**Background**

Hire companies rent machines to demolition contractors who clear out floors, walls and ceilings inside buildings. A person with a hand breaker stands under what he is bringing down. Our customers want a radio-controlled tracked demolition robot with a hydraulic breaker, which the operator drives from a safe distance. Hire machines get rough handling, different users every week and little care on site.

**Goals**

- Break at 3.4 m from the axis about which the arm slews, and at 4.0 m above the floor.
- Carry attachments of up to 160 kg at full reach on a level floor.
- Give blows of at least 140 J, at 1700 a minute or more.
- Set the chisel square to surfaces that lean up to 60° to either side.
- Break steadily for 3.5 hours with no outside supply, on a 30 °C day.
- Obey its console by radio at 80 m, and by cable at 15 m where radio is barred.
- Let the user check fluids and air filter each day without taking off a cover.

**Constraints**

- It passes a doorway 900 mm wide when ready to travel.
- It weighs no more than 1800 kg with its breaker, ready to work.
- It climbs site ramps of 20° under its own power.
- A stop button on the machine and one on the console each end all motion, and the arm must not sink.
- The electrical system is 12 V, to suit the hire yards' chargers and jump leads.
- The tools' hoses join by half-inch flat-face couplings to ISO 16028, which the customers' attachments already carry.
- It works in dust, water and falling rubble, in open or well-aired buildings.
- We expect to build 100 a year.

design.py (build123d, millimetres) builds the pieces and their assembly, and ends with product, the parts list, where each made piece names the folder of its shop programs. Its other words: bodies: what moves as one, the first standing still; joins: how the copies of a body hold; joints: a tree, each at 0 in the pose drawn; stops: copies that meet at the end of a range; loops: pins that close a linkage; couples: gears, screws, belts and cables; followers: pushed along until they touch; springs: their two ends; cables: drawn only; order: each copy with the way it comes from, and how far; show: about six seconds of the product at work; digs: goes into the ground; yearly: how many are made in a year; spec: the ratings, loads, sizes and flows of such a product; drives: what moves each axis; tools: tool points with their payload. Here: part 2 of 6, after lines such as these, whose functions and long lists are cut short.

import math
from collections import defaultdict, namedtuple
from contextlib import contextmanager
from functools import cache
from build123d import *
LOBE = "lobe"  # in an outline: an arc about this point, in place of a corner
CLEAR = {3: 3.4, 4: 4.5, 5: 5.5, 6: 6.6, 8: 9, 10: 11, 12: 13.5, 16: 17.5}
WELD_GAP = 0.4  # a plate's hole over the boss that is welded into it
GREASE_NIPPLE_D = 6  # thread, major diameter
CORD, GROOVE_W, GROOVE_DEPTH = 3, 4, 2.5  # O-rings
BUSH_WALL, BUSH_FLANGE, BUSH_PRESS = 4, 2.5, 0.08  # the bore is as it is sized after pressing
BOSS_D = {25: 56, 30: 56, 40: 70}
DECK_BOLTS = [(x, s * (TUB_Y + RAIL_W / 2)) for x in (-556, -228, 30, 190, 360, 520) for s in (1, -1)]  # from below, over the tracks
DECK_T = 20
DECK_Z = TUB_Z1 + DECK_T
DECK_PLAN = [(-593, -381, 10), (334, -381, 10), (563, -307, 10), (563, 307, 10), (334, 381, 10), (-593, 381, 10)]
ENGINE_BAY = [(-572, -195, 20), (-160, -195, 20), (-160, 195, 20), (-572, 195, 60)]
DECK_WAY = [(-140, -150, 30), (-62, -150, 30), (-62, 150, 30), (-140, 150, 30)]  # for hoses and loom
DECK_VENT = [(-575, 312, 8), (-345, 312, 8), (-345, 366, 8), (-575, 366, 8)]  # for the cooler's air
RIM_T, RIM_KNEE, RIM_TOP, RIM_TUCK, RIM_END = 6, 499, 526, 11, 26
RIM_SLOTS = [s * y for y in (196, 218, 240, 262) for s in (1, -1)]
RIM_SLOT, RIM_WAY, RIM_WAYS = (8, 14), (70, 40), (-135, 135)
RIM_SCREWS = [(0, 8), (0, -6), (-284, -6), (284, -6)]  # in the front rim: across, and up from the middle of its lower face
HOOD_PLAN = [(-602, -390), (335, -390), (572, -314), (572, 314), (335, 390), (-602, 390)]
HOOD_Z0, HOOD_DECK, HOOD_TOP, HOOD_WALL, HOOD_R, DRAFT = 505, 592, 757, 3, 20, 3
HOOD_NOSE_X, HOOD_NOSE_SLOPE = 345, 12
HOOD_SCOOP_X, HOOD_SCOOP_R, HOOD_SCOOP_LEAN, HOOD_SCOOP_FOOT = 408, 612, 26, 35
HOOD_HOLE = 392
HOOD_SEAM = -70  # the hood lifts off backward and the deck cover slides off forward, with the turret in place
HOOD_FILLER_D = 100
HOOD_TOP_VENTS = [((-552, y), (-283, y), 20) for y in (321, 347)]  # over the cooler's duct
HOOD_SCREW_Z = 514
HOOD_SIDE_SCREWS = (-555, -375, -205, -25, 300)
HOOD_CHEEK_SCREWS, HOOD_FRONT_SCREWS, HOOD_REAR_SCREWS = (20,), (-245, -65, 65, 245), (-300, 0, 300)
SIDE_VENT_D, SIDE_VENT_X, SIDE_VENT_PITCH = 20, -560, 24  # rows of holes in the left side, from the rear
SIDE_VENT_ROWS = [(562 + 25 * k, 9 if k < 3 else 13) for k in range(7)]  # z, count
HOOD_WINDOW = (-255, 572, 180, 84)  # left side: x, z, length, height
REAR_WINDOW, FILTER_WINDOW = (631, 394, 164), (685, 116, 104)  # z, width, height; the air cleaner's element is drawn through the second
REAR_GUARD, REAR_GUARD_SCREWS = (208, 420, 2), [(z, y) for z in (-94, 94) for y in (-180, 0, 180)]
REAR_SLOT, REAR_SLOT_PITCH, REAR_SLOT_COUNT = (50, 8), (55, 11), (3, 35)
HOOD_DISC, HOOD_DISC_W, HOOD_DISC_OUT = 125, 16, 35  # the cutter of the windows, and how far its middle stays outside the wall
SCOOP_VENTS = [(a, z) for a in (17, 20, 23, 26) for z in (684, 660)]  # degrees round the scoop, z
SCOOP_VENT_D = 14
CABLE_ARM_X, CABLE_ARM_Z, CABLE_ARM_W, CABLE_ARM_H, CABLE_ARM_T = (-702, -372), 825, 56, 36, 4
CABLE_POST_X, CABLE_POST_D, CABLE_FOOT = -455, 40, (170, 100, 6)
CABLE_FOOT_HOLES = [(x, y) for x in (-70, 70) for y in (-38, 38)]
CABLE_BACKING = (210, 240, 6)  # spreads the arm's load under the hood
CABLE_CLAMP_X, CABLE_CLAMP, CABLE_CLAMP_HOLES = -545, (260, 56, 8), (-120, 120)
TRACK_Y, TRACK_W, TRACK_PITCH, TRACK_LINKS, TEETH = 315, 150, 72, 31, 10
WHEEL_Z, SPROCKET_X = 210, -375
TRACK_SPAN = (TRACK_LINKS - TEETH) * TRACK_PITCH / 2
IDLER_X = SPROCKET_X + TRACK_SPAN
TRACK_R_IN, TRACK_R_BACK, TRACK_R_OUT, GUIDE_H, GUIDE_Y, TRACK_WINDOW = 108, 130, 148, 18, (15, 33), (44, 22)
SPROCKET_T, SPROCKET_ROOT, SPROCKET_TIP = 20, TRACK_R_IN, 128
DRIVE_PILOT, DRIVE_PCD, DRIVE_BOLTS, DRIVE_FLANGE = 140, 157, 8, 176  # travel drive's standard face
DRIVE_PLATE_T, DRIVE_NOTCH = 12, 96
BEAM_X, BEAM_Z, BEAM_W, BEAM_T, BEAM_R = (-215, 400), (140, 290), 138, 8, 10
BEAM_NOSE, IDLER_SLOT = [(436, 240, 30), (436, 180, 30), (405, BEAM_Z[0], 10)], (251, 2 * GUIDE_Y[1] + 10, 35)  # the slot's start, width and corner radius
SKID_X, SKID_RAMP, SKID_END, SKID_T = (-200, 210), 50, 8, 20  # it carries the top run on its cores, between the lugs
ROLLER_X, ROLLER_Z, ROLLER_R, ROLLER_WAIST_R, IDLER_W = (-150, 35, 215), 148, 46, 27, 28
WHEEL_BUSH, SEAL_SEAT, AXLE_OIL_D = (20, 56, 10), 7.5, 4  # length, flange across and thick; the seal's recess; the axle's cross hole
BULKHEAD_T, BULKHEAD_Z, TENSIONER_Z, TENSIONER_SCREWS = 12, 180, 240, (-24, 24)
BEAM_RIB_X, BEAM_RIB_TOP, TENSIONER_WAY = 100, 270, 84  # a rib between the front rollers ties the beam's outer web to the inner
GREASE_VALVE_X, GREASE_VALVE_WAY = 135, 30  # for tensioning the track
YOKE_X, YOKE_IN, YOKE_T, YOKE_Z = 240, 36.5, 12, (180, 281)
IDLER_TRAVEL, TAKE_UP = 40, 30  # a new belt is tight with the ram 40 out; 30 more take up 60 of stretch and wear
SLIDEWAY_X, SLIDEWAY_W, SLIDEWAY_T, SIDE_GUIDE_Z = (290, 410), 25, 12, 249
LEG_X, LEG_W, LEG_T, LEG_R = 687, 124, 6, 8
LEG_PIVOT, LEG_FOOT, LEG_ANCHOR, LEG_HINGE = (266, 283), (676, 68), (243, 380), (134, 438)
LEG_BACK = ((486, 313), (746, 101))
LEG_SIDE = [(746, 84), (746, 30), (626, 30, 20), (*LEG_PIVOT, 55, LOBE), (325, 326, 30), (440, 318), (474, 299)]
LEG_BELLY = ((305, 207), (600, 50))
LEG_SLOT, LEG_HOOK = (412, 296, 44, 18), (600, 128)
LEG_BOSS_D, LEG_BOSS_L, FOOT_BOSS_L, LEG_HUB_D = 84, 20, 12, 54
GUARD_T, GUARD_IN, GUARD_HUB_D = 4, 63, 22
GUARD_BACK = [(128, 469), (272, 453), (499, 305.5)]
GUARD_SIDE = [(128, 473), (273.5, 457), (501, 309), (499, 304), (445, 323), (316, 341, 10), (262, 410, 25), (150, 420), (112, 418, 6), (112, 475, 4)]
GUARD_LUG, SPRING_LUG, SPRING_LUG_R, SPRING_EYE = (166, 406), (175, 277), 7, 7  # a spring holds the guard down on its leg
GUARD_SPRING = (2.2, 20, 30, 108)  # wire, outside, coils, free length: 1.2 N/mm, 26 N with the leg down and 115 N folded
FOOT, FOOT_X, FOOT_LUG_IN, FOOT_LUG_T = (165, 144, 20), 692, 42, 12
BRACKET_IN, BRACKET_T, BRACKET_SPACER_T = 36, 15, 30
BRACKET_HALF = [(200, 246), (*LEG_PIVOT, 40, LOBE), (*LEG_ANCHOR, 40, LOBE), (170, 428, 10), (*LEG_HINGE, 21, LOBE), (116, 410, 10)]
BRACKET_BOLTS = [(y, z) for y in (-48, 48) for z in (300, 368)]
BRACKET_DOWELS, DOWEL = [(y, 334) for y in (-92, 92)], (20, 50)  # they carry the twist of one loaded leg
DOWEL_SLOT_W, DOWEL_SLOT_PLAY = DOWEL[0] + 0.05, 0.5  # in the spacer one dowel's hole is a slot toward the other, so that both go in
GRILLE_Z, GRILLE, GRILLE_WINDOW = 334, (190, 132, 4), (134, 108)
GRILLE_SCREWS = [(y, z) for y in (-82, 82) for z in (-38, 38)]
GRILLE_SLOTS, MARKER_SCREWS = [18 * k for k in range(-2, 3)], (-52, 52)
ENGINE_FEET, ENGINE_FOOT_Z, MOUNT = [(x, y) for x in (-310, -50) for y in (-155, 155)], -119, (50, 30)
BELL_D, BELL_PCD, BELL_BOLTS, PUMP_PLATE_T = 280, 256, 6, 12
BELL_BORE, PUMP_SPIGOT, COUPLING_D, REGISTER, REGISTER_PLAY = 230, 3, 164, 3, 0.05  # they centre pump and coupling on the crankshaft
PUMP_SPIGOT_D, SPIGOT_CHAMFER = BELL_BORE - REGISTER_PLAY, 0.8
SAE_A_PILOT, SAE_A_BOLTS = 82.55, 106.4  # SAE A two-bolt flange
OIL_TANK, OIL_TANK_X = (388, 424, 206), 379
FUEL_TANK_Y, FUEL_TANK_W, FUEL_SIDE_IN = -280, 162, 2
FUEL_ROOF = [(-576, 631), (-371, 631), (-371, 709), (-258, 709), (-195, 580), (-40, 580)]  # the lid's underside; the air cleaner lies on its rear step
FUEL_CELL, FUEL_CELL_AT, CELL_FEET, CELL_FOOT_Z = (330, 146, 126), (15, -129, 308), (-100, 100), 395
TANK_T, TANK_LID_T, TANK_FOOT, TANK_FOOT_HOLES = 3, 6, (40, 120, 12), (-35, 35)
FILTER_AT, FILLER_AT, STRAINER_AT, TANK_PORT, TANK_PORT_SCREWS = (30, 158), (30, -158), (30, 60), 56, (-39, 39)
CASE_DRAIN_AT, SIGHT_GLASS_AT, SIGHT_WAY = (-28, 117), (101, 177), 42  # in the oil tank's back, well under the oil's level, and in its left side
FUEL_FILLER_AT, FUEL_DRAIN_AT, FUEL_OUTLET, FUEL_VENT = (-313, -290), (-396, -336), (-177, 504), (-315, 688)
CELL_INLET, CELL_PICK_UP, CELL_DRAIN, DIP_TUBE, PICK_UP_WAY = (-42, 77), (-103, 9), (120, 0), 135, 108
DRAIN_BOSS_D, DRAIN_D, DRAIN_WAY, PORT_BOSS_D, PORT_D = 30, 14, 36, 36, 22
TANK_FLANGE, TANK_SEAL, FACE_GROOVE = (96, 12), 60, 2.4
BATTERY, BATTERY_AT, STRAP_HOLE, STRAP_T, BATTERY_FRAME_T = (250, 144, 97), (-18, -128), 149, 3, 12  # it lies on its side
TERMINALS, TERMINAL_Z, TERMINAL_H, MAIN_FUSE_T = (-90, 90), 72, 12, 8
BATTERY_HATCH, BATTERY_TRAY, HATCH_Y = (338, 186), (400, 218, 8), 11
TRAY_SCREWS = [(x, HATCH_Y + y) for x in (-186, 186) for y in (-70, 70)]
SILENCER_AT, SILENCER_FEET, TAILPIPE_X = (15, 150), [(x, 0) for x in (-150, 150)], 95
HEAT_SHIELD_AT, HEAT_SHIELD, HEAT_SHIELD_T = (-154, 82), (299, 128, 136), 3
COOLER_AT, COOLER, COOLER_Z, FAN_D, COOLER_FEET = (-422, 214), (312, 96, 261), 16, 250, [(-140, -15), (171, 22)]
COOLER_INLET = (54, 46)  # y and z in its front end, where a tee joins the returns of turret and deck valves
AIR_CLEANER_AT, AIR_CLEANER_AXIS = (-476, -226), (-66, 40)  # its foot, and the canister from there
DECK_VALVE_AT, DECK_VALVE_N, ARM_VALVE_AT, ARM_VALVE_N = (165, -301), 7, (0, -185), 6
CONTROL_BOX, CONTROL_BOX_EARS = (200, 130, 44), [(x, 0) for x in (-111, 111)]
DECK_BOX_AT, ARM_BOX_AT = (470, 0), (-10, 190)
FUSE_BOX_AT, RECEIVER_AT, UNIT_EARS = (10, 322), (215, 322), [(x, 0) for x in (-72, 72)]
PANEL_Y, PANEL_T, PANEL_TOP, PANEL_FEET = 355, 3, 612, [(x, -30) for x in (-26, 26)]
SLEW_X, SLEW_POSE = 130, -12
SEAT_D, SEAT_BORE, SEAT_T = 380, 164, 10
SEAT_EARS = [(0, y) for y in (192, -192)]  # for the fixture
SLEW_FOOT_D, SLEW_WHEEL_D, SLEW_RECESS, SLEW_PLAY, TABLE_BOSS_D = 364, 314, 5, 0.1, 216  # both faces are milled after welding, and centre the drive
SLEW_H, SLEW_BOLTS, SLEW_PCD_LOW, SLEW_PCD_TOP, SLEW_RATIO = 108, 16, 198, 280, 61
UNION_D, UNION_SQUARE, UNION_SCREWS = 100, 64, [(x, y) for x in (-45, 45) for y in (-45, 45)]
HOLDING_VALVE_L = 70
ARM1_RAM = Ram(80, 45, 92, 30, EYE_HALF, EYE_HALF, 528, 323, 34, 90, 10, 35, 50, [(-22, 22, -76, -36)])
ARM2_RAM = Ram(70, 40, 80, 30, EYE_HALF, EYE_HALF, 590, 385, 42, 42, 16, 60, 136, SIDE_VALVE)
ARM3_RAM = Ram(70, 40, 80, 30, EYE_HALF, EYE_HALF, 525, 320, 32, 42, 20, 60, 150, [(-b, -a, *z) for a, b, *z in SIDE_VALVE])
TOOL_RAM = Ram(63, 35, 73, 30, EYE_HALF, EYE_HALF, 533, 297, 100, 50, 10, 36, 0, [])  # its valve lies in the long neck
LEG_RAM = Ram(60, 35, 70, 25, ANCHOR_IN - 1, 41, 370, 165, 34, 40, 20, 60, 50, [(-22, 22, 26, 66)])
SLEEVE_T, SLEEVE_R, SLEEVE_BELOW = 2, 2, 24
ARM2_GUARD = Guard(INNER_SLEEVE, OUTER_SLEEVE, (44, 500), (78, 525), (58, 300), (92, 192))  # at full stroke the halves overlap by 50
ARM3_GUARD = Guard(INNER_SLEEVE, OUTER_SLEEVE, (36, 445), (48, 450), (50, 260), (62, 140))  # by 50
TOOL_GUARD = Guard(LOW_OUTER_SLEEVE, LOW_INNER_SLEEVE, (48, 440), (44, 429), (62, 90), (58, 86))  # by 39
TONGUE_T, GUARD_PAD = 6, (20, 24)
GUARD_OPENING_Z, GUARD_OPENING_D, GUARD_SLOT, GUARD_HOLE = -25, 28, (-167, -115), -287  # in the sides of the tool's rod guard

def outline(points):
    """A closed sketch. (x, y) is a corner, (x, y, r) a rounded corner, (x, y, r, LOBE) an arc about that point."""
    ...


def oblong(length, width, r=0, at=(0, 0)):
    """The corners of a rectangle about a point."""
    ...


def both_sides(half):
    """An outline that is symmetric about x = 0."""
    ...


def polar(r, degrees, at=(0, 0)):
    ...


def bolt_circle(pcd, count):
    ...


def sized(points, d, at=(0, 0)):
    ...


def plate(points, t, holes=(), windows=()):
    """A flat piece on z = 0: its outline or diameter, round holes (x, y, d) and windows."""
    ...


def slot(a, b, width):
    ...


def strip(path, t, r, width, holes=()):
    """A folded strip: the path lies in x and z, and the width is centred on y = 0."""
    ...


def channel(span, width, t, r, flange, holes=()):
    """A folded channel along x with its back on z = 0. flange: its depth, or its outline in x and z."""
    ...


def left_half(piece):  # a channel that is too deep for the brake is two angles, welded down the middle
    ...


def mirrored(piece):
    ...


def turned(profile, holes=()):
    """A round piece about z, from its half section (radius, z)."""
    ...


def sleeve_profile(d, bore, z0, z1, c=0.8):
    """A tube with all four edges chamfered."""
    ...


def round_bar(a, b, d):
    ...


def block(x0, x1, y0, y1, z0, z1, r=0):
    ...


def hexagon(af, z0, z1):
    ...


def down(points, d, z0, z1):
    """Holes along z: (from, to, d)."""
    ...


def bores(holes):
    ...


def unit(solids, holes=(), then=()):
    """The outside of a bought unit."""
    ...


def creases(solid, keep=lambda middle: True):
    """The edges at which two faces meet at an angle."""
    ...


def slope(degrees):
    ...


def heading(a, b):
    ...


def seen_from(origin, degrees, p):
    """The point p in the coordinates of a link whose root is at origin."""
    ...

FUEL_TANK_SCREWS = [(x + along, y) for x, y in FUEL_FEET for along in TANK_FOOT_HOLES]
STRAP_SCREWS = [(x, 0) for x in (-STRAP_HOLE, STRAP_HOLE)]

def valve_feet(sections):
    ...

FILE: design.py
def make_deck_plate():
    slew, panel = (SLEW_X, 0), (HOOD_WINDOW[0], PANEL_Y)
    holes = sized(DECK_BOLTS, 12) + sized(bolt_circle(SLEW_PCD_LOW, SLEW_BOLTS), 12, slew) + sized(UNION_SCREWS, 8, slew) + [(*slew, UNION_D + 4)]
    holes += sized([FILTER_AT, FILLER_AT], 112, (OIL_TANK_X, 0)) + sized(FUEL_TANK_SCREWS, CLEAR[10]) + [(*FUEL_DRAIN_AT, DRAIN_WAY)] + sized([CELL_PICK_UP], PICK_UP_WAY, FUEL_CELL_AT)
    holes += sized(valve_feet(DECK_VALVE_N), 8, DECK_VALVE_AT) + sized(COOLER_FEET, 8, COOLER_AT)
    holes += sized([(y, x) for x, y in CONTROL_BOX_EARS], 6, DECK_BOX_AT) + sized(UNIT_EARS, 6, FUSE_BOX_AT) + sized(UNIT_EARS, 6, RECEIVER_AT) + sized(PANEL_FEET, 6, panel)
    return plate(DECK_PLAN, DECK_T, holes, [ENGINE_BAY, DECK_WAY, DECK_VENT])


def make_slew_seat(recessed=True):
    with BuildPart() as part:
        rim_and_ears = [p for ear in SEAT_EARS for p in ((0, 0, SEAT_D / 2, LOBE), (*ear, 14, LOBE))]
        add(plate(rim_and_ears, SEAT_T + SLEW_RECESS, [(0, 0, SEAT_BORE), *sized(SEAT_EARS, CLEAR[6]), *sized(bolt_circle(SLEW_PCD_LOW, SLEW_BOLTS), CLEAR[12])]))
        if recessed:
            add(round_bar((0, 0, SEAT_T), (0, 0, SEAT_T + SLEW_RECESS), SLEW_FOOT_D + SLEW_PLAY), mode=Mode.SUBTRACT)
    return part.part


def hood_wall(k):
    """The middle of the hood's k-th lower edge, with x pointing outward, and that edge's length."""
    a, b = HOOD_PLAN[k], HOOD_PLAN[(k + 1) % len(HOOD_PLAN)]
    return Pos((a[0] + b[0]) / 2, (a[1] + b[1]) / 2) * Rot(0, 0, heading(a, b) - 90), math.dist(a, b)


def on_wall(y, z, depth=0):
    """A place on a wall of the hood, with z pointing out of it."""
    return Pos(0, y, HOOD_Z0) * Rot(0, -DRAFT, 0) * Pos(-depth, 0, z - HOOD_Z0) * Rot(0, 90, 0)


def hole_at(at, d, depth=12):
    return round_bar((0, 0, 2), (0, 0, -depth), d).moved(at)


SIDE_MIDDLE = (HOOD_PLAN[0][0] + HOOD_PLAN[1][0]) / 2
WALL_SCREWS = [[x - SIDE_MIDDLE for x in HOOD_SIDE_SCREWS], HOOD_CHEEK_SCREWS, HOOD_FRONT_SCREWS, [-y for y in HOOD_CHEEK_SCREWS], [SIDE_MIDDLE - x for x in HOOD_SIDE_SCREWS], HOOD_REAR_SCREWS]


def rim_inside(z):
    return -HOOD_WALL / math.cos(math.radians(DRAFT)) - (z - HOOD_Z0) * slope(DRAFT)


RIM_PATH = [(rim_inside(RIM_KNEE) - RIM_TUCK, DECK_Z), (rim_inside(RIM_KNEE), RIM_KNEE), (rim_inside(RIM_TOP), RIM_TOP)]
RIM_FACE = Plane((RIM_PATH[1][0] - RIM_TUCK / 2, 0, (DECK_Z + RIM_KNEE) / 2), x_dir=(0, 1, 0), z_dir=(RIM_KNEE - DECK_Z, 0, -RIM_TUCK))


def rim(k, windows=(), tapped=()):
    """The black band under the hood's k-th wall, tapped for the hood's screws; the windows lie in its lower face."""
    holes = [hole_at(on_wall(y, HOOD_SCREW_Z), 6) for y in WALL_SCREWS[k]] + [hole_at(RIM_FACE.location * Pos(*p), 6, RIM_T + 1) for p in tapped]
    cuts = [Solid.extrude(RIM_FACE.offset(1) * outline(w), RIM_FACE.z_dir * -(RIM_T + 2)) for w in windows]
    return strip(RIM_PATH, RIM_T, RIM_T, hood_wall(k)[1] - (RIM_END if k in (1, 3) else 1.6 * RIM_END), holes + cuts)


def make_right_rim():
    return rim(0)


def make_right_corner_rim():
    return rim(1)


def make_front_rim():
    return rim(2, [oblong(*RIM_SLOT, 3, (y, -1)) for y in RIM_SLOTS] + [oblong(*RIM_WAY, 6, (y, -RIM_WAY[1] / 2 + 3)) for y in RIM_WAYS], RIM_SCREWS)


def make_left_corner_rim():
    return rim(3)


def make_left_rim():
    return rim(4)


def make_rear_rim():
    return rim(5)


# ================================================================ Hood and cable arm


@cache
def hood_body(z0):
    """The hood's outside as a solid, carried down to z0."""
    with BuildPart() as part:
        with BuildSketch(Plane.XY.offset(z0)):
            add(outline(HOOD_PLAN))
            offset(amount=(HOOD_Z0 - z0) * slope(DRAFT), kind=Kind.INTERSECTION)
        extrude(amount=HOOD_TOP - z0, taper=DRAFT)
        with Locations((HOOD_SCOOP_X, 0, HOOD_DECK)):
            Cone(HOOD_SCOOP_R, HOOD_SCOOP_R + 200 * slope(HOOD_SCOOP_LEAN), 200, align=(Align.CENTER, Align.CENTER, Align.MIN), mode=Mode.SUBTRACT)
        nose = outline([(HOOD_NOSE_X - 40, HOOD_DECK + 40 * slope(HOOD_NOSE_SLOPE)), (HOOD_NOSE_X + 300, HOOD_DECK - 300 * slope(HOOD_NOSE_SLOPE)), (HOOD_NOSE_X + 300, HOOD_TOP)])
        extrude(Plane.XZ * nose, amount=450, both=True, mode=Mode.SUBTRACT)
        fillet([e for e in part.edges().filter_by(GeomType.CIRCLE) if abs((e @ 0.5).Z - HOOD_DECK) < 0.01], HOOD_SCOOP_FOOT)
        fillet(creases(part.part, lambda p: p.Z > z0 + 1), HOOD_R)
    return part.part


@cache
def hood_room():
    return offset(hood_body(HOOD_Z0 - 40), -HOOD_WALL, mode=Mode.PRIVATE)


def on_scoop(degrees, z):
    """A place on the hood's hollow face, with z pointing out of it."""
    r = HOOD_SCOOP_R + (z - HOOD_DECK) * slope(HOOD_SCOOP_LEAN)
    return Pos(HOOD_SCOOP_X, 0, z) * Rot(0, 0, degrees) * Pos(-r, 0, 0) * Rot(0, 90 - HOOD_SCOOP_LEAN, 0)


def hood_windows():
    """For the service panel, the rear guard and the air cleaner: the wall that each lies in, its lower edge and height, and the ends of the disc cutter's way."""
    run_out = math.sqrt((HOOD_DISC / 2) ** 2 - HOOD_DISC_OUT**2)
    rows = [(4, SIDE_MIDDLE - HOOD_WINDOW[0], *HOOD_WINDOW[1:]), (5, 0, *REAR_WINDOW), (5, -AIR_CLEANER_AT[1] - AIR_CLEANER_AXIS[0], *FILTER_WINDOW)]
    return [(hood_wall(k)[0], z - high / 2, high, [(HOOD_DISC_OUT - (z - HOOD_Z0) * slope(DRAFT), y + s * (length / 2 - run_out)) for s in (-1, 1)]) for k, y, z, length, high in rows]


REAR_GUARD_AT = hood_wall(5)[0] * on_wall(0, REAR_WINDOW[0])


def hood_holes(side):
    """The drilled holes ahead of the seam (side 1) or behind it (-1): place, with z pointing out of the hood, and size."""
    screws = [(hood_wall(k)[0] * on_wall(y, HOOD_SCREW_Z), CLEAR[6]) for k, row in enumerate(WALL_SCREWS) for y in row]
    vents = [(on_scoop(s * a, z), SCOOP_VENT_D) for a, z in SCOOP_VENTS for s in (1, -1)]
    vents += [(hood_wall(4)[0] * on_wall(SIDE_MIDDLE - SIDE_VENT_X - k * SIDE_VENT_PITCH, z), SIDE_VENT_D) for z, count in SIDE_VENT_ROWS for k in range(count)]
    screws += [(REAR_GUARD_AT * Pos(*p), CLEAR[6]) for p in REAR_GUARD_SCREWS]
    foot = [(Pos(CABLE_POST_X + x, y, HOOD_TOP), CLEAR[6]) for x, y in CABLE_FOOT_HOLES]
    return [(at, d) for at, d in screws + vents + foot if side * (at.position.X - HOOD_SEAM) > 0]


def hood_piece(side, cuts):
    with BuildPart() as part:
        add(hood_body(HOOD_Z0))
        add(hood_room(), mode=Mode.SUBTRACT)
        split(bisect_by=Plane.YZ.offset(HOOD_SEAM + side * 0.5), keep=Keep.TOP if side > 0 else Keep.BOTTOM)
        add([*cuts, *(hole_at(at, d, 6) for at, d in hood_holes(side))], mode=Mode.SUBTRACT)
    return part.part


def through_top(points, z):
    return Solid.extrude(Pos(0, 0, z + 10) * outline(points), (0, 0, -20))


def make_hood():
    slots = [Solid.extrude(wall * Pos(0, 0, z) * outline(slot(*ends, HOOD_DISC)), (0, 0, high)) for wall, z, high, ends in hood_windows()]
    filler = down([FUEL_FILLER_AT], HOOD_FILLER_D, HOOD_TOP - 10, HOOD_TOP + 10)
    return hood_piece(-1, slots + bores(filler) + [through_top(slot(*vent), HOOD_TOP) for vent in HOOD_TOP_VENTS])


def make_rear_guard():
    """Its x runs down the hood's rear wall."""
    with BuildPart() as part:
        add(plate(oblong(*REAR_GUARD[:2], 10), REAR_GUARD[2], sized(REAR_GUARD_SCREWS, CLEAR[6])))
        with BuildSketch():
            with GridLocations(*REAR_SLOT_PITCH, *REAR_SLOT_COUNT):
                SlotOverall(*REAR_SLOT)
        extrude(amount=REAR_GUARD[2], mode=Mode.SUBTRACT)
    return part.part


DECK_COVER_NOTCH = [(SLEW_X, 0, HOOD_HOLE / 2, LOBE), (HOOD_SEAM - 30, HOOD_HOLE / 2, 6), (HOOD_SEAM - 30, -HOOD_HOLE / 2, 6)]


def make_deck_cover():
    return hood_piece(1, [through_top(DECK_COVER_NOTCH, HOOD_DECK)])


def make_cable_arm_foot():
    return plate(oblong(*CABLE_FOOT[:2], 20), CABLE_FOOT[2], sized(CABLE_FOOT_HOLES, CLEAR[6]))


def make_cable_arm_backing():
    return plate(oblong(*CABLE_BACKING[:2], 30), CABLE_BACKING[2], sized(CABLE_FOOT_HOLES, 6))


def make_cable_arm_post():
    return turned(sleeve_profile(CABLE_POST_D, 20, 0, CABLE_ARM_Z - CABLE_ARM_T - HOOD_TOP - CABLE_FOOT[2]))


def make_cable_arm():
    return channel(CABLE_ARM_X, CABLE_ARM_W, CABLE_ARM_T, CABLE_ARM_T, CABLE_ARM_H, bores(down([(CABLE_CLAMP_X + x, 0) for x in CABLE_CLAMP_HOLES], CLEAR[6], 1, -5)))


def make_cable_clamp():
    return plate(oblong(*CABLE_CLAMP[:2], 8), CABLE_CLAMP[2], [(x, 0, CLEAR[6]) for x in CABLE_CLAMP_HOLES], [slot((-50, 0), (-30, 0), 16)])


# ================================================================ Tracks


def track_link(s):
    """The place s along the belt from the top of the sprocket: x along the belt, z outward, on the line between the wheels."""
    wrap = TEETH * TRACK_PITCH / 2
    s %= TRACK_LINKS * TRACK_PITCH
    x = min(max(s - wrap, 0), TRACK_SPAN) - max(s - 2 * wrap - TRACK_SPAN, 0)
    return Pos(x, 0, 0) * Rot(0, -180 * (min(s, wrap) + min(max(s - wrap - TRACK_SPAN, 0), wrap)) / wrap, 0)


def make_rubber_track():
    half, stations = TRACK_W / 2, [k * TRACK_PITCH for k in range(TRACK_LINKS)]
    tread = [Solid.extrude(Pos(0, 0, TRACK_R_BACK - 7) * outline([(-30, s * 15), (2, s * 15), (30, s * half), (-6, s * half)]), (0, 0, TRACK_R_OUT - TRACK_R_BACK + 7)) for s in (1, -1)]
    guide = Solid.extrude(Plane.XZ * outline([(-17, TRACK_R_IN + 3), (17, TRACK_R_IN + 3), (8, TRACK_R_IN - GUIDE_H), (-8, TRACK_R_IN - GUIDE_H)]), (0, GUIDE_Y[1] - GUIDE_Y[0], 0))
    with BuildPart() as part:
        with BuildSketch(Plane.XZ):
            with Locations((TRACK_SPAN / 2, 0)):
                SlotCenterToCenter(TRACK_SPAN, 2 * TRACK_R_BACK)
                SlotCenterToCenter(TRACK_SPAN, 2 * TRACK_R_IN, mode=Mode.SUBTRACT)
        extrude(amount=half, both=True)
        add([block(*(s * v / 2 for v in TRACK_WINDOW for s in (-1, 1)), TRACK_R_IN - 6, TRACK_R_BACK + 2).moved(track_link(s)) for s in stations], mode=Mode.SUBTRACT)
        add([lug.moved(track_link(s + k * TRACK_PITCH / 2)) for s in stations for k, lug in enumerate(tread)])
        add([guide.moved(track_link(s + TRACK_PITCH / 2) * Pos(0, y, 0)) for s in stations for y in (GUIDE_Y[0], -GUIDE_Y[1])])
    return part.part


DRIVE_HOLES = bolt_circle(DRIVE_PCD, DRIVE_BOLTS)
DRIVE_HUB_Z = BEAM_W / 2 - SPROCKET_T / 2  # from the drive's mounting face to the sprocket's
DRIVE_CASE_TAPS, DRIVE_HUB_TAPS = down(DRIVE_HOLES, 10, 0, 18), down(DRIVE_HOLES, 10, DRIVE_HUB_Z, DRIVE_HUB_Z - 20)


def make_travel_drive_case():
    r = DRIVE_PILOT / 2 - 0.25
    return turned([(0, -70), (r - 12, -70), (r, -58), (r, 0), (DRIVE_FLANGE / 2, 0), (DRIVE_FLANGE / 2, 20), (40, 20), (40, 80), (50, 80), (50, 95), (0, 95)], bores(DRIVE_CASE_TAPS))


def make_travel_drive_hub():
    r, z = DRIVE_PILOT / 2 - 0.05, DRIVE_HUB_Z
    profile = [(40.05, 20.5), (78, 20.5), (78, z - 22), (DRIVE_FLANGE / 2, z - 22), (DRIVE_FLANGE / 2, z), (r, z), (r, 122), (r - 6, 128), (58, 128), (55, 135), (0, 135), (0, 95.5), (50.5, 95.5), (50.5, 79.5), (40.05, 79.5)]
    return turned(profile, bores(DRIVE_HUB_TAPS + down([(-28, 0), (28, 0)], 14, 135, 132)))


def make_sprocket():
    tooth = outline([(SPROCKET_ROOT - 8, -21), (SPROCKET_TIP, -7, 5), (SPROCKET_TIP, 7, 5), (SPROCKET_ROOT - 8, 21)])
    with BuildPart() as part:
        with BuildSketch():
            Circle(SPROCKET_ROOT)
            add([Rot(0, 0, 90 + 360 * k / TEETH) * tooth for k in range(TEETH)])
            Circle(DRIVE_PILOT / 2, mode=Mode.SUBTRACT)
            with Locations(*DRIVE_HOLES):
                Circle(CLEAR[10] / 2, mode=Mode.SUBTRACT)
        extrude(amount=SPROCKET_T)
    return part.part


def make_drive_plate():
    points = [(SPROCKET_X, WHEEL_Z, 100, LOBE), (-240, 178, 30), (300, 178, 10), (300, 274, 10), (-240, 274, 30)]
    return plate(points, DRIVE_PLATE_T, [(SPROCKET_X, WHEEL_Z, DRIVE_PILOT), *sized(DRIVE_HOLES, CLEAR[10], (SPROCKET_X, WHEEL_Z))])

def make_left_beam_half():
    low, axle = BEAM_Z[0] - BEAM_Z[1], ROLLER_Z - BEAM_Z[1]
    lobes = [p for x in ROLLER_X[::-1] for p in ((x + 36, low, 10), (x, axle, 25, LOBE), (x - 36, low, 10))]
    idler = Solid.extrude(Pos(0, 0, 1) * outline(oblong(400, *IDLER_SLOT[1:], (IDLER_SLOT[0] + 200, 0))), (0, 0, -BEAM_T - 2))
    holes = [round_bar((x, -BEAM_W, axle), (x, BEAM_W, axle), 30.3) for x in ROLLER_X]
    holes.append(round_bar((GREASE_VALVE_X, 0, TENSIONER_Z - BEAM_Z[1]), (GREASE_VALVE_X, BEAM_W, TENSIONER_Z - BEAM_Z[1]), GREASE_VALVE_WAY))
    nose = [(x, z - BEAM_Z[1], r) for x, z, r in BEAM_NOSE]
    return left_half(channel(BEAM_X, BEAM_W, BEAM_T, BEAM_R, [*nose, *lobes, (BEAM_X[0], low)], [idler, *holes]))


def make_right_beam_half():
    return mirrored(make_left_beam_half())


def make_beam_bulkhead():
    """It is flush with the beam's top."""
    edge = both_sides([(BEAM_W / 2, BULKHEAD_Z, 8), (BEAM_W / 2, BEAM_Z[1], BEAM_R + BEAM_T)])
    return plate(edge, BULKHEAD_T, [(y, TENSIONER_Z, CLEAR[10]) for y in TENSIONER_SCREWS])


def make_beam_rib():
    """The tensioner slides in through its notch."""
    half, notch = BEAM_W / 2 - BEAM_T, TENSIONER_WAY / 2
    return plate(both_sides([(half, BEAM_Z[0]), (half, BEAM_RIB_TOP), (notch, BEAM_RIB_TOP), (notch, TENSIONER_Z - notch, notch - 2)]), BULKHEAD_T)


def make_track_skid():
    (back, front), foot, top = SKID_X, BEAM_Z[1], WHEEL_Z + TRACK_R_IN - 1
    return plate([(back, foot), (front, foot), (front, foot + SKID_END), (front - SKID_RAMP, top, 80), (back + SKID_RAMP, top, 80), (back, foot + SKID_END)], SKID_T)


def make_slideway():
    return plate(oblong(SLIDEWAY_X[1] - SLIDEWAY_X[0], SLIDEWAY_W), SLIDEWAY_T)


def wheel(half, outside, oil_room=()):
    """A wheel from its outside on one side of the middle; the room between its bushes is filled with oil."""
    b = 15 + BUSH_WALL
    side = [*oil_room, (b, half - 0.8), (b + 0.8, half), *outside]
    return turned(side + [(x, -z) for x, z in side[::-1]])


ROLLER_HALF, IDLER_HALF = (inside - 0.5 - WHEEL_BUSH[2] for inside in (BEAM_W / 2 - BEAM_T, YOKE_IN))


def make_track_roller():
    """Two treads run on the solid belt, outside its guide lugs."""
    inner = GUIDE_Y[1] + 2
    return wheel(ROLLER_HALF, [(ROLLER_R - 1, ROLLER_HALF), (ROLLER_R, ROLLER_HALF - 1), (ROLLER_R, inner), (ROLLER_WAIST_R, inner)])


def make_idler():
    """The rim runs between the guide lugs, on the belt's iron cores."""
    w, b, room = IDLER_W / 2, 15 + BUSH_WALL, IDLER_HALF - WHEEL_BUSH[0] - 1
    return wheel(IDLER_HALF, [(44, IDLER_HALF), (45, IDLER_HALF - 1), (45, w), (TRACK_R_IN - 1, w), (TRACK_R_IN, w - 1)], [(b + 5, room), (b, room)])


def make_idler_fork():
    z0, z1 = YOKE_Z
    return plate([(YOKE_X, 200), (280, 200, 6), (295, z0, 6), (IDLER_X + 36, z0, 8), (IDLER_X + 36, z1, 20), (YOKE_X, z1)], YOKE_T, [(IDLER_X, WHEEL_Z, 30.3)])


def make_idler_yoke():
    return plate(oblong(2 * (YOKE_IN + YOKE_T), YOKE_Z[1] - 200, 0, (0, (YOKE_Z[1] + 200) / 2)), YOKE_T, [(y, TENSIONER_Z, CLEAR[10]) for y in TENSIONER_SCREWS])


TENSIONER_L = YOKE_X - YOKE_T - BEAM_X[0]
TENSIONER_TAPS, RAM_TAPS = ([((x, y, 0), (x + way * 18, y, 0), 10) for y in TENSIONER_SCREWS] for x, way in ((0, 1), (TENSIONER_L, -1)))
TENSIONER_END, RAM_GRIP = 378, 60  # so much of the ram stays in the barrel at full stroke
TENSIONER_RAM = (TENSIONER_END - RAM_GRIP - TAKE_UP, 35)  # the ram's inner end, and its diameter


def make_tensioner_barrel():
    """Foot, recoil spring and grease cylinder."""
    spans = [(0, 22, 72), (22, 230, 50), *[(30 + 25 * k, 46 + 25 * k, 78) for k in range(8)], (230, 245, 76), (245, TENSIONER_END, 60)]
    valve = [round_bar((GREASE_VALVE_X - BEAM_X[0], 0, 0), (GREASE_VALVE_X - BEAM_X[0], y, 0), d) for y, d in ((39, 18), (47, 6.5))]
    bore = ((TENSIONER_RAM[0] - IDLER_TRAVEL, 0, 0), (TENSIONER_END, 0, 0), TENSIONER_RAM[1] + 0.1)
    return unit([round_bar((a, 0, 0), (b, 0, 0), d) for a, b, d in spans] + valve, bores([bore, *TENSIONER_TAPS]))


def make_tensioner_ram():
    spans = [(TENSIONER_RAM[0], TENSIONER_L - 22, TENSIONER_RAM[1]), (TENSIONER_L - 22, TENSIONER_L, 72)]
    return unit([round_bar((a, 0, 0), (b, 0, 0), d) for a, b, d in spans], bores(RAM_TAPS))


# ================================================================ Outriggers

LEG_SLANT = heading(*LEG_BACK)


def on_leg(p):
    return seen_from(LEG_BACK[0], LEG_SLANT, p)


def make_left_leg_half():
    """A side and half the back; x runs down the back."""
    hook = [polar(13, a, LEG_HOOK) for a in (-30, 30, 90, 150)]
    openings = [slot(*(polar(s * (LEG_SLOT[2] - LEG_SLOT[3]) / 2, -12, LEG_SLOT) for s in (1, -1)), LEG_SLOT[3]), *(slot(a, b, 6) for a, b in zip(hook, hook[1:]))]
    cuts = [Solid.extrude(Plane.XZ.offset(LEG_W) * outline([on_leg(p) for p in o]), (0, 2 * LEG_W, 0)) for o in openings]
    for p, d in ((LEG_PIVOT, LEG_BOSS_D + WELD_GAP), (LEG_FOOT, BOSS_D[25] + WELD_GAP), (polar(18, -30, LEG_HOOK), 15)):
        x, z = on_leg(p)
        cuts.append(round_bar((x, -LEG_W, z), (x, LEG_W, z), d))
    return left_half(channel((0, math.dist(*LEG_BACK)), LEG_W, LEG_T, LEG_R, [on_leg(p) for p in LEG_SIDE[1:-1]], cuts))


def make_right_leg_half():
    return mirrored(make_left_leg_half())


def make_leg_belly():
    return plate(oblong(math.dist(*LEG_BELLY), LEG_W - 2 * LEG_T - 0.1), LEG_T)


def make_leg_guard_back():
    return strip(GUARD_BACK, GUARD_T, 20, 2 * GUARD_IN)


def make_leg_guard_side():
    return plate(GUARD_SIDE, GUARD_T, [(*LEG_HINGE, 12.2)])


def make_guard_lug():
    (x0, z0), (x1, z1) = GUARD_BACK[:2]
    root = [(x, z0 + (z1 - z0) * (x - x0) / (x1 - x0)) for x in (GUARD_LUG[0] - 16, GUARD_LUG[0] + 16)]
    return plate([*root, (*GUARD_LUG, SPRING_LUG_R, LOBE)], GUARD_T, [(*GUARD_LUG, SPRING_EYE)])


FLOOR_PLATE_Z = BRACKET_HALF[0][1] + 4


def make_spring_lug():
    root = [(SPRING_LUG[0] + s * 10, FLOOR_PLATE_Z + BRACKET_T) for s in (-1, 1)]
    return plate([*root, (*SPRING_LUG, SPRING_LUG_R, LOBE)], GUARD_T, [(*SPRING_LUG, SPRING_EYE)])


def make_guard_spring():
    """From hook to hook."""
    wire, outside, *_ = GUARD_SPRING
    return plate(outside, math.dist(SPRING_LUG, GUARD_LUG), [(0, 0, outside - 2 * wire)])


def make_foot_pad():
    return plate(oblong(*FOOT[:2], 14), FOOT[2])


def make_foot_lug():
    return plate([(LEG_FOOT[0] - 34, FOOT[2]), (LEG_FOOT[0] + 50, FOOT[2]), (*LEG_FOOT, 27, LOBE)], FOOT_LUG_T, [(*LEG_FOOT, 25)])


def bracket_plate(holes=(), windows=()):
    pins = [(s * p[0], p[1], d) for s in (1, -1) for p, d in ((LEG_PIVOT, LEG_HUB_D + WELD_GAP), (LEG_ANCHOR, BOSS_D[25] + WELD_GAP), (LEG_HINGE, GUARD_HUB_D + 0.25))]
    return plate(both_sides(BRACKET_HALF), BRACKET_T, [*pins, *holes], windows)


def make_bracket_back():
    return bracket_plate(sized(BRACKET_BOLTS, CLEAR[16]))


def make_bracket_face():
    return bracket_plate(sized(GRILLE_SCREWS, 6, (0, GRILLE_Z)), [oblong(*GRILLE_WINDOW, 8, (0, GRILLE_Z))])


def make_bracket_floor():
    return plate(oblong(380, 2 * BRACKET_IN), BRACKET_T)


DOWEL_SLOT = slot(*(polar(DOWEL_SLOT_PLAY, way, BRACKET_DOWELS[1]) for way in (180, 0)), DOWEL_SLOT_W)


def make_bracket_spacer(slots=(DOWEL_SLOT,)):
    return plate(oblong(240, 132, 10, (0, GRILLE_Z)), BRACKET_SPACER_T, sized(BRACKET_BOLTS, CLEAR[16]) + sized(BRACKET_DOWELS, DOWEL[0]), slots)


def make_grille():
    holes = sized(GRILLE_SCREWS, CLEAR[6]) + [(y, 0, CLEAR[6]) for y in MARKER_SCREWS]
    return plate(oblong(*GRILLE[:2], 8), GRILLE[2], holes, [slot((y, -32), (y, 32), 10) for y in GRILLE_SLOTS])


MARKER_TAPS = down([(y, 0) for y in MARKER_SCREWS], 6, 0, -16)


def make_marker_lamp():
    return unit([block(-61, 61, -30, 30, -24, 0, 8)], bores(MARKER_TAPS + down([(y, z) for y in GRILLE_SLOTS for z in (-12, 12)], 14, 0, -4)))


# ================================================================ Cylinders and their guards


def sleeve_holes(screws, way):
    return [(way * x, 0) for x in screws]


def eye_tap(ram):
    """For the grease nipple; the legs' eyes have dry bushes."""
    return [] if ram is LEG_RAM else down([(0, 0)], GREASE_NIPPLE_D, (ram.pin + 25) / 2, (ram.pin + 25) / 2 - 8)


def barrel_taps(ram, guard):
    return eye_tap(ram) + (down(sleeve_holes(guard.barrel_screws, 1), 6, guard.on_barrel[1] - SLEEVE_T, guard.on_barrel[1] - SLEEVE_T - 8) if guard else [])


def rod_taps(ram, guard):
    return eye_tap(ram) + (down(sleeve_holes(guard.rod_screws, -1), 6, guard.on_rod[1] - SLEEVE_T, guard.on_rod[1] - SLEEVE_T - TONGUE_T) if guard else [])


def eye(ram, half):
    return round_bar((0, -half, 0), (0, half, 0), ram.pin + 25)


def barrel(ram, guard=None):
    """Tube, base eye, holding valve, feed pipes and the pads for a guard; the base pin is the origin."""
    end, r, (pad_x, pad_y) = ram.closed - ram.nose, ram.tube / 2, (v / 2 for v in GUARD_PAD)
    solids = [eye(ram, ram.base_eye), block(0, ram.neck + 1, -20, 20, -20, 20), round_bar((ram.neck, 0, 0), (end, 0, 0), ram.tube)]
    solids += [block(ram.valve_x, ram.valve_x + HOLDING_VALVE_L, *spans) for spans in ram.valve]
    if ram is not LEG_RAM:
        y, z = polar(r + 3, -52)
        solids += [round_bar((ram.neck + 30, s * y, z), (end - 45, s * y, z), 11) for s in (1, -1)]
    if guard:
        solids += [block(x - pad_x, x + pad_x, -pad_y, pad_y, 15, guard.on_barrel[1] - SLEEVE_T) for x in guard.barrel_screws]
    holes = [((0, -50, 0), (0, 50, 0), ram.pin), ((ram.neck + ram.floor, 0, 0), (end - ram.gland, 0, 0), ram.bore), ((end - ram.gland, 0, 0), (end, 0, 0), ram.rod + 0.1)]
    return unit(solids, bores(holes + barrel_taps(ram, guard)))


def piston_rod(ram, guard=None):
    """Piston, rod, eye and the tongue for a guard; the rod's pin is the origin."""
    back, front = ram.neck + ram.floor - ram.closed, -ram.nose - ram.gland - ram.stroke
    solids = [eye(ram, ram.rod_eye), round_bar((front, 0, 0), (0, 0, 0), ram.rod), round_bar((back, 0, 0), (front, 0, 0), ram.bore - 0.1)]
    if guard:
        top, (pad_x, pad_y) = guard.on_rod[1] - SLEEVE_T, (v / 2 for v in GUARD_PAD)
        solids += [block(-guard.rod_screws[1] - pad_x, -22, -pad_y, pad_y, top - TONGUE_T, top), block(-36, -22, -pad_y, pad_y, 0, top)]
    return unit(solids, bores([((0, -50, 0), (0, 50, 0), ram.pin), *rod_taps(ram, guard)]))


def sleeve(section, span, screws, way, openings=()):
    """One half of a sliding guard; way is 1 from the base pin, -1 from the rod's."""
    holes = bores(down(sleeve_holes(screws, way), CLEAR[6], 1, -SLEEVE_T - 1))
    return channel(sorted(way * x for x in span), section[0], SLEEVE_T, SLEEVE_R, section[1] + SLEEVE_BELOW, [*holes, *openings])


def barrel_guard(guard):
    return sleeve(guard.on_barrel, guard.barrel_span, guard.barrel_screws, 1)


def rod_guard(guard, openings=()):
    return sleeve(guard.on_rod, guard.rod_span, guard.rod_screws, -1, openings)


def make_first_cylinder_barrel():
    return barrel(ARM1_RAM)


def make_first_cylinder_rod():
    return piston_rod(ARM1_RAM)


def make_second_cylinder_barrel():
    return barrel(ARM2_RAM, ARM2_GUARD)


def make_second_cylinder_rod():
    return piston_rod(ARM2_RAM, ARM2_GUARD)


def make_third_cylinder_barrel():
    return barrel(ARM3_RAM, ARM3_GUARD)


def make_third_cylinder_rod():
    return piston_rod(ARM3_RAM, ARM3_GUARD)


def make_tool_cylinder_barrel():
    return barrel(TOOL_RAM, TOOL_GUARD)


def make_tool_cylinder_rod():
    return piston_rod(TOOL_RAM, TOOL_GUARD)


def make_leg_cylinder_barrel():
    return barrel(LEG_RAM)


def make_leg_cylinder_rod():
    return piston_rod(LEG_RAM)


def make_second_barrel_guard():
    return barrel_guard(ARM2_GUARD)


def make_second_rod_guard():
    return rod_guard(ARM2_GUARD)


def make_third_barrel_guard():
    return barrel_guard(ARM3_GUARD)


def make_third_rod_guard():
    return rod_guard(ARM3_GUARD)


def make_tool_barrel_guard():
    return barrel_guard(TOOL_GUARD)


def make_tool_rod_guard():
    width = TOOL_GUARD.on_rod[0]
    window = Solid.extrude(Plane.XZ.offset(width) * outline(slot(*((x, GUARD_OPENING_Z) for x in GUARD_SLOT), GUARD_OPENING_D)), (0, 2 * width, 0))
    return rod_guard(TOOL_GUARD, [window, round_bar(*((GUARD_HOLE, y, GUARD_OPENING_Z) for y in (-width, width)), GUARD_OPENING_D)])


# ================================================================ Power unit, tanks and controls

BELL_HOLES, COUPLING_HOLES = bolt_circle(BELL_PCD, BELL_BOLTS), bolt_circle(140, 4)
PUMP_HOLES = [(s * SAE_A_BOLTS / 2, 0) for s in (1, -1)]
FLYWHEEL_X = -48
ENGINE_TAPS = [((0, y, z), (-20, y, z), 10) for y, z in BELL_HOLES] + [((FLYWHEEL_X, y, z), (FLYWHEEL_X - 16, y, z), 8) for y, z in COUPLING_HOLES]


def make_diesel_engine():
    """Three cylinders in line, with flywheel housing, starter, alternator, manifolds, heat shield, fuel filter, injection pump and its throttle."""
    castings = [block(-345, -85, -95, 95, -70, 230, 18), block(-335, -95, -85, 85, -142, -70, 25), block(-345, -88, -85, 85, 230, 318, 12), block(-335, -102, -55, 55, 318, 368, 25)]
    castings += [round_bar((-85, 0, 0), (0, 0, 0), BELL_D), block(-360, -345, -90, 90, -60, 80), round_bar((-380, 0, 0), (-360, 0, 0), 120)]
    right = [round_bar((-340, -128, 175), (-225, -128, 175), 112), block(-215, -115, -150, -90, 60, 190, 12), round_bar((-320, -105, 280), (-115, -105, 280), 52)]
    left = [round_bar((-235, 128, 30), (-80, 128, 30), 84), round_bar((-320, 105, 270), (-115, 105, 270), 50), round_bar((-125, 125, 275), (-125, 125, 190), 40), round_bar((-290, 90, 120), (-290, 175, 120), 70)]
    right += [round_bar((-185, -155, 200), (-185, -155, 300), 64), round_bar((-116, -126, 160), (-58, -126, 160), 44)]
    left += [block(-335, -95, 84, 150, 303, 305), block(-335, -95, 148, 150, 240, 305)]
    feet = [b for x, y in ENGINE_FEET for b in (block(x - 24, x + 24, *sorted((y / 2, y * 1.16)), ENGINE_FOOT_Z, ENGINE_FOOT_Z + 10), block(x - 24, x + 24, *sorted((y / 2, y * 0.7)), ENGINE_FOOT_Z, -50))]
    holes = [((0, 0, 0), (FLYWHEEL_X + REGISTER, 0, 0), BELL_BORE), ((0, 0, 0), (FLYWHEEL_X, 0, 0), COUPLING_D + REGISTER_PLAY), *ENGINE_TAPS, *down(ENGINE_FEET, CLEAR[10], ENGINE_FOOT_Z, ENGINE_FOOT_Z + 10)]
    return unit(castings + right + left + feet, bores(holes))


MOUNT_TAPS = down([(0, 0)], 10, 0, 12) + down([(0, 0)], 10, MOUNT[1], MOUNT[1] - 12)


def make_engine_mount():
    return unit([round_bar((0, 0, 0), (0, 0, MOUNT[1]), MOUNT[0])], bores(MOUNT_TAPS))


def make_flywheel_coupling():
    return turned([(9.55, 0), (COUPLING_D / 2, 0), (COUPLING_D / 2, 10), (45, 10), (30, 40), (9.55, 40)], bores(down(COUPLING_HOLES, CLEAR[8], 0, 10)))


def make_pump_plate(milled=True):
    """Its spigot lies in the flywheel housing; before milling, it is a plain plate as thick as both."""
    r, spigot, b, t, foot = BELL_D / 2, PUMP_SPIGOT_D / 2, SAE_A_PILOT / 2, PUMP_PLATE_T, -PUMP_SPIGOT
    engine_side = [(spigot - SPIGOT_CHAMFER, foot), (spigot, foot + SPIGOT_CHAMFER), (spigot, 0), (r, 0)] if milled else [(r, foot)]
    return turned([(b, foot), *engine_side, (r, t), (b, t)], bores(down(BELL_HOLES, CLEAR[10], t, foot) + down(PUMP_HOLES, 10, t, foot)))


def sae_flange():
    ears = [(SAE_A_BOLTS / 2, 0, 13, LOBE), (0, 0, 47, LOBE), (-SAE_A_BOLTS / 2, 0, 13, LOBE), (0, 0, 47, LOBE)]
    return [Solid.extrude(outline(ears), (0, 0, 13)), round_bar((0, 0, 0), (0, 0, -6), SAE_A_PILOT - 0.05)]


def make_piston_pump():
    body = [round_bar((0, 0, -50), (0, 0, 0), 19), round_bar((0, 0, 13), (0, 0, 60), 84), block(-42, 42, -66, 66, 45, 150, 20), block(-44, 44, -60, 60, 150, 195, 12), round_bar((0, 62, 70), (0, 62, 185), 34)]
    return unit(sae_flange() + body, bores(down(PUMP_HOLES, CLEAR[10], 0, 13)))


def tank_trough(size, drain, holes=()):
    """It lies upside down."""
    length, width, height = size
    return channel((-length / 2, length / 2), width, TANK_T, 2 * TANK_T, [(length / 2, -height), (-length / 2, -height)], bores([*down([drain], DRAIN_D + 2, 1, -TANK_T - 1), *holes]))


def tank_end(size, holes=()):
    half, r = size[1] / 2 - TANK_T - 0.2, 2 * TANK_T
    return plate([(-half, TANK_T + 0.2, r), (half, TANK_T + 0.2, r), (half, size[2]), (-half, size[2])], TANK_LID_T, holes)


def tank_port(at):
    return [(*at, TANK_PORT)]


def make_tank_flange():
    """Welded round a port; the tank's wall closes its tapped holes."""
    return plate(*TANK_FLANGE, [(0, 0, TANK_PORT), *[(x, 0, 6) for x in TANK_PORT_SCREWS]])


def make_oil_tank_trough():
    x, z = SIGHT_GLASS_AT
    return tank_trough(OIL_TANK, (0, 0), [((x, 0, -z), (x, -OIL_TANK[1], -z), PORT_BOSS_D + WELD_GAP)])


def make_oil_tank_front():
    return tank_end(OIL_TANK)


def make_oil_tank_back():
    return tank_end(OIL_TANK, [*tank_port(STRAINER_AT), (*CASE_DRAIN_AT, PORT_D + 2)])


def make_oil_tank_lid():
    return plate(oblong(*OIL_TANK[:2]), TANK_LID_T, tank_port(FILTER_AT) + tank_port(FILLER_AT))


FUEL_FLOOR, FUEL_LID_OVER = DECK_Z + TANK_FOOT[2], 3
FUEL_SIDE_Y = FUEL_TANK_W / 2 - FUEL_SIDE_IN


def make_fuel_tank_trough():
    back, front, (x, y) = FUEL_ROOF[0], FUEL_ROOF[-1], FUEL_DRAIN_AT
    drain = down([(x, y - FUEL_TANK_Y)], DRAIN_D + 2, FUEL_FLOOR - 1, FUEL_FLOOR + TANK_T + 1)
    return strip([back, (back[0], FUEL_FLOOR), (front[0], FUEL_FLOOR), front], TANK_T, 2 * TANK_T, FUEL_TANK_W, bores(drain))


def fuel_tank_side(holes=()):
    """It stands in the trough, under the lid."""
    (back, step), riser, *top, knee, (front, low) = FUEL_ROOF
    wall, r = TANK_T + 0.2, 2 * TANK_T
    roof = [(back + wall, step), (*riser, r + TANK_T), *((*p, r) for p in top), (*knee, r + TANK_T), (front - wall, low)]
    return plate([*roof, (front - wall, FUEL_FLOOR + wall, r), (back + wall, FUEL_FLOOR + wall, r)], TANK_T, holes)


def make_fuel_tank_side():
    return fuel_tank_side()


def make_fuel_tank_inner_side():
    return fuel_tank_side([(*FUEL_OUTLET, PORT_D + 2), (*FUEL_VENT, DRAIN_D + 2)])


def make_fuel_tank_lid():
    (back, step), *middle, (front, low) = FUEL_ROOF
    (x, y), top = FUEL_FILLER_AT, FUEL_ROOF[2][1]
    filler = down([(x, y - FUEL_TANK_Y)], TANK_PORT, top - 1, top + TANK_T + 1)
    return strip([(back - FUEL_LID_OVER, step), *middle, (front + FUEL_LID_OVER, low)], TANK_T, 2 * TANK_T, FUEL_TANK_W, bores(filler))


def make_fuel_cell_trough():
    return tank_trough(FUEL_CELL, CELL_DRAIN)


def make_fuel_cell_front():
    return tank_end(FUEL_CELL)


def make_fuel_cell_back():
    return tank_end(FUEL_CELL, [(*CELL_INLET, PORT_D + 2)])


def make_fuel_cell_lid():
    return plate(oblong(*FUEL_CELL[:2]), TANK_LID_T, tank_port(CELL_PICK_UP))


def make_tank_foot():
    return plate(oblong(*TANK_FOOT[:2], 4), TANK_FOOT[2], [(0, y, 10) for y in TANK_FOOT_HOLES])


def make_drain_boss():
    return plate(DRAIN_BOSS_D, TANK_FOOT[2], [(0, 0, DRAIN_D)])


def make_port_boss():
    return plate(PORT_BOSS_D, TANK_FOOT[2], [(0, 0, PORT_D)])


FITTING_STUD, FITTING_AF = 11, {DRAIN_D: 19, PORT_D: 27}


def fitting(d, solids, ways=()):
    """A stud and a hexagon with its sealing ring, as on all fittings to ISO 9974, and what stands on them."""
    return unit([round_bar((0, 0, -FITTING_STUD), (0, 0, 0), d), hexagon(FITTING_AF[d], 0, 7), *solids], bores([((0, 0, -FITTING_STUD), (0, 0, 4), d - 7), *ways]))


ELBOW_Z, ELBOW_OUT = 18, 34


def make_hose_elbow(d):
    ways = [((0, 0, 0), (0, 0, ELBOW_Z), d - 9), ((0, 0, ELBOW_Z), (ELBOW_OUT, 0, ELBOW_Z), d - 8)]
    return fitting(d, [round_bar((0, 0, 7), (0, 0, ELBOW_Z + d / 2), d), round_bar((0, 0, ELBOW_Z), (ELBOW_OUT, 0, ELBOW_Z), d - 4)], ways)


TEE_Z, TEE_OUT = 24, 30


def make_return_tee():
    run, branch = ((0, 0, 0), (0, 0, TEE_Z + TEE_OUT)), ((0, 0, TEE_Z), (TEE_OUT, 0, TEE_Z))
    return fitting(PORT_D, [round_bar(*run, PORT_D + 2), round_bar(*branch, PORT_D)], [(*run, 15), (*branch, 14)])


DRAIN_PORTS, MANIFOLD_L = oblong(16, 16), 40


def make_drain_manifold():
    return fitting(PORT_D, [block(-16, 16, -16, 16, 7, MANIFOLD_L - 10, 4), *bores(down(DRAIN_PORTS, 10, MANIFOLD_L - 10, MANIFOLD_L))], [((0, 0, 0), (0, 0, 20), 14), *down(DRAIN_PORTS, 7.5, 14, MANIFOLD_L)])


def make_sight_glass():
    return fitting(PORT_D, [round_bar((0, 0, 7), (0, 0, 8), 19)])


def tank_fitting(inside, head_d, head_h):
    solids = [round_bar((0, 0, -inside), (0, 0, 0), TANK_PORT - 2), round_bar((0, 0, 0), (0, 0, 6), TANK_FLANGE[0]), round_bar((0, 0, 6), (0, 0, head_h), head_d)]
    seal = turned(oblong(GROOVE_W, FACE_GROOVE, 0, ((TANK_SEAL + CORD) / 2, FACE_GROOVE / 2)))
    return unit(solids, [seal, *bores(down([(x, 0) for x in TANK_PORT_SCREWS], CLEAR[6], 0, 6))])


def make_return_filter():
    return tank_fitting(170, 62, 78)


def make_suction_strainer():
    return tank_fitting(140, 42, 30)


def make_filler_cap():
    return tank_fitting(70, 60, 36)


PICK_UP_Y, PICK_UP_Z, PICK_UP_OUT = 12, 19, 38


def make_fuel_pick_up():
    """A dip tube, a shorter return tube and a vent, a spigot on each for its hose, and the level sender."""
    tubes = [((0, y, PICK_UP_Z), end) for y, depth in ((PICK_UP_Y, DIP_TUBE), (-PICK_UP_Y, DIP_TUBE - 60)) for end in ((0, y, -depth), (PICK_UP_OUT, y, PICK_UP_Z))]
    tubes.append(((14, 0, -8), (14, 0, PICK_UP_OUT)))
    sender = round_bar((-13, 0, 0), (-13, 0, 10 - DIP_TUBE), 16)
    return unit([tank_fitting(8, 50, 27), sender, *(round_bar(*tube, 8) for tube in tubes)], [round_bar(*tube, 5) for tube in tubes])


TERMINAL_Y = BATTERY[1] / 2 + TERMINAL_H
BATTERY_TAPS = [((x, TERMINAL_Y, TERMINAL_Z), (x, TERMINAL_Y - 10, TERMINAL_Z), 6) for x in TERMINALS]


def make_battery():
    length, width, height = BATTERY
    posts = [round_bar((x, 0, TERMINAL_Z), (x, TERMINAL_Y, TERMINAL_Z), 16) for x in TERMINALS]
    return unit([block(-length / 2, length / 2, -width / 2, width / 2, 0, height, 6), *posts], bores(BATTERY_TAPS))


def make_main_fuse():
    return unit([block(-11, 48, -11, 11, 0, MAIN_FUSE_T, 3)], bores(down([(0, 0)], CLEAR[6], 0, MAIN_FUSE_T)))


def make_terminal_boot():
    """Its lip snaps behind the fuse; the two leads leave through its top."""
    room = [block(-11, 48, -11, 11, 0, MAIN_FUSE_T + 6.5, 3), block(-10.4, 47.4, -10.4, 10.4, -2, 0, 3)]
    return unit([block(-13, 50, -13, 13, -2, MAIN_FUSE_T + 8.5, 5)], room + bores(down([(14, 0)], 10, 9, 20) + down([(38, 0)], 8, 9, 20)))


def make_battery_tray():
    """The lid of the hatch in the belly; the battery comes down with it."""
    return plate(oblong(*BATTERY_TRAY[:2], 16, (0, HATCH_Y)), BATTERY_TRAY[2], sized(TRAY_SCREWS, CLEAR[10]))


def make_battery_frame():
    return plate(oblong(2 * STRAP_HOLE + 30, BATTERY[1] + 18, 12), BATTERY_FRAME_T, sized(STRAP_SCREWS, 8), [oblong(BATTERY[0] + 1, BATTERY[1] + 1, 3)])


def make_battery_strap():
    x, z, foot = BATTERY[0] / 2 + 4, BATTERY[2] - BATTERY_FRAME_T, STRAP_HOLE + 14
    return strip([(-foot, 0), (-x, 0), (-x, z), (x, z), (x, 0), (foot, 0)], STRAP_T, STRAP_T, 30, bores(down(STRAP_SCREWS, CLEAR[8], -1, 4)))


def make_heat_shield():
    """An angle round the silencer, which keeps its glow off battery, pump and engine mount."""
    length, width, height = HEAT_SHIELD
    return strip([(0, width), (0, 0), (length, 0)], HEAT_SHIELD_T, HEAT_SHIELD_T, height)


def make_silencer():
    solids = [round_bar((-125, 0, 80), (125, 0, 80), 112), block(-162, 162, -14, 14, 0, 5), block(-90, 60, -5, 5, 0, 30), round_bar((TAILPIPE_X, 0, 40), (TAILPIPE_X, 0, -24), 34), round_bar((-100, 0, 120), (-100, 0, 165), 36)]
    return unit(solids, bores(down(SILENCER_FEET, CLEAR[8], 0, 5) + down([(TAILPIPE_X, 0)], 30, -24, 40)))


COOLER_TAPS = [((COOLER[0] / 2, *COOLER_INLET), (COOLER[0] / 2 - 14, *COOLER_INLET), PORT_D)]
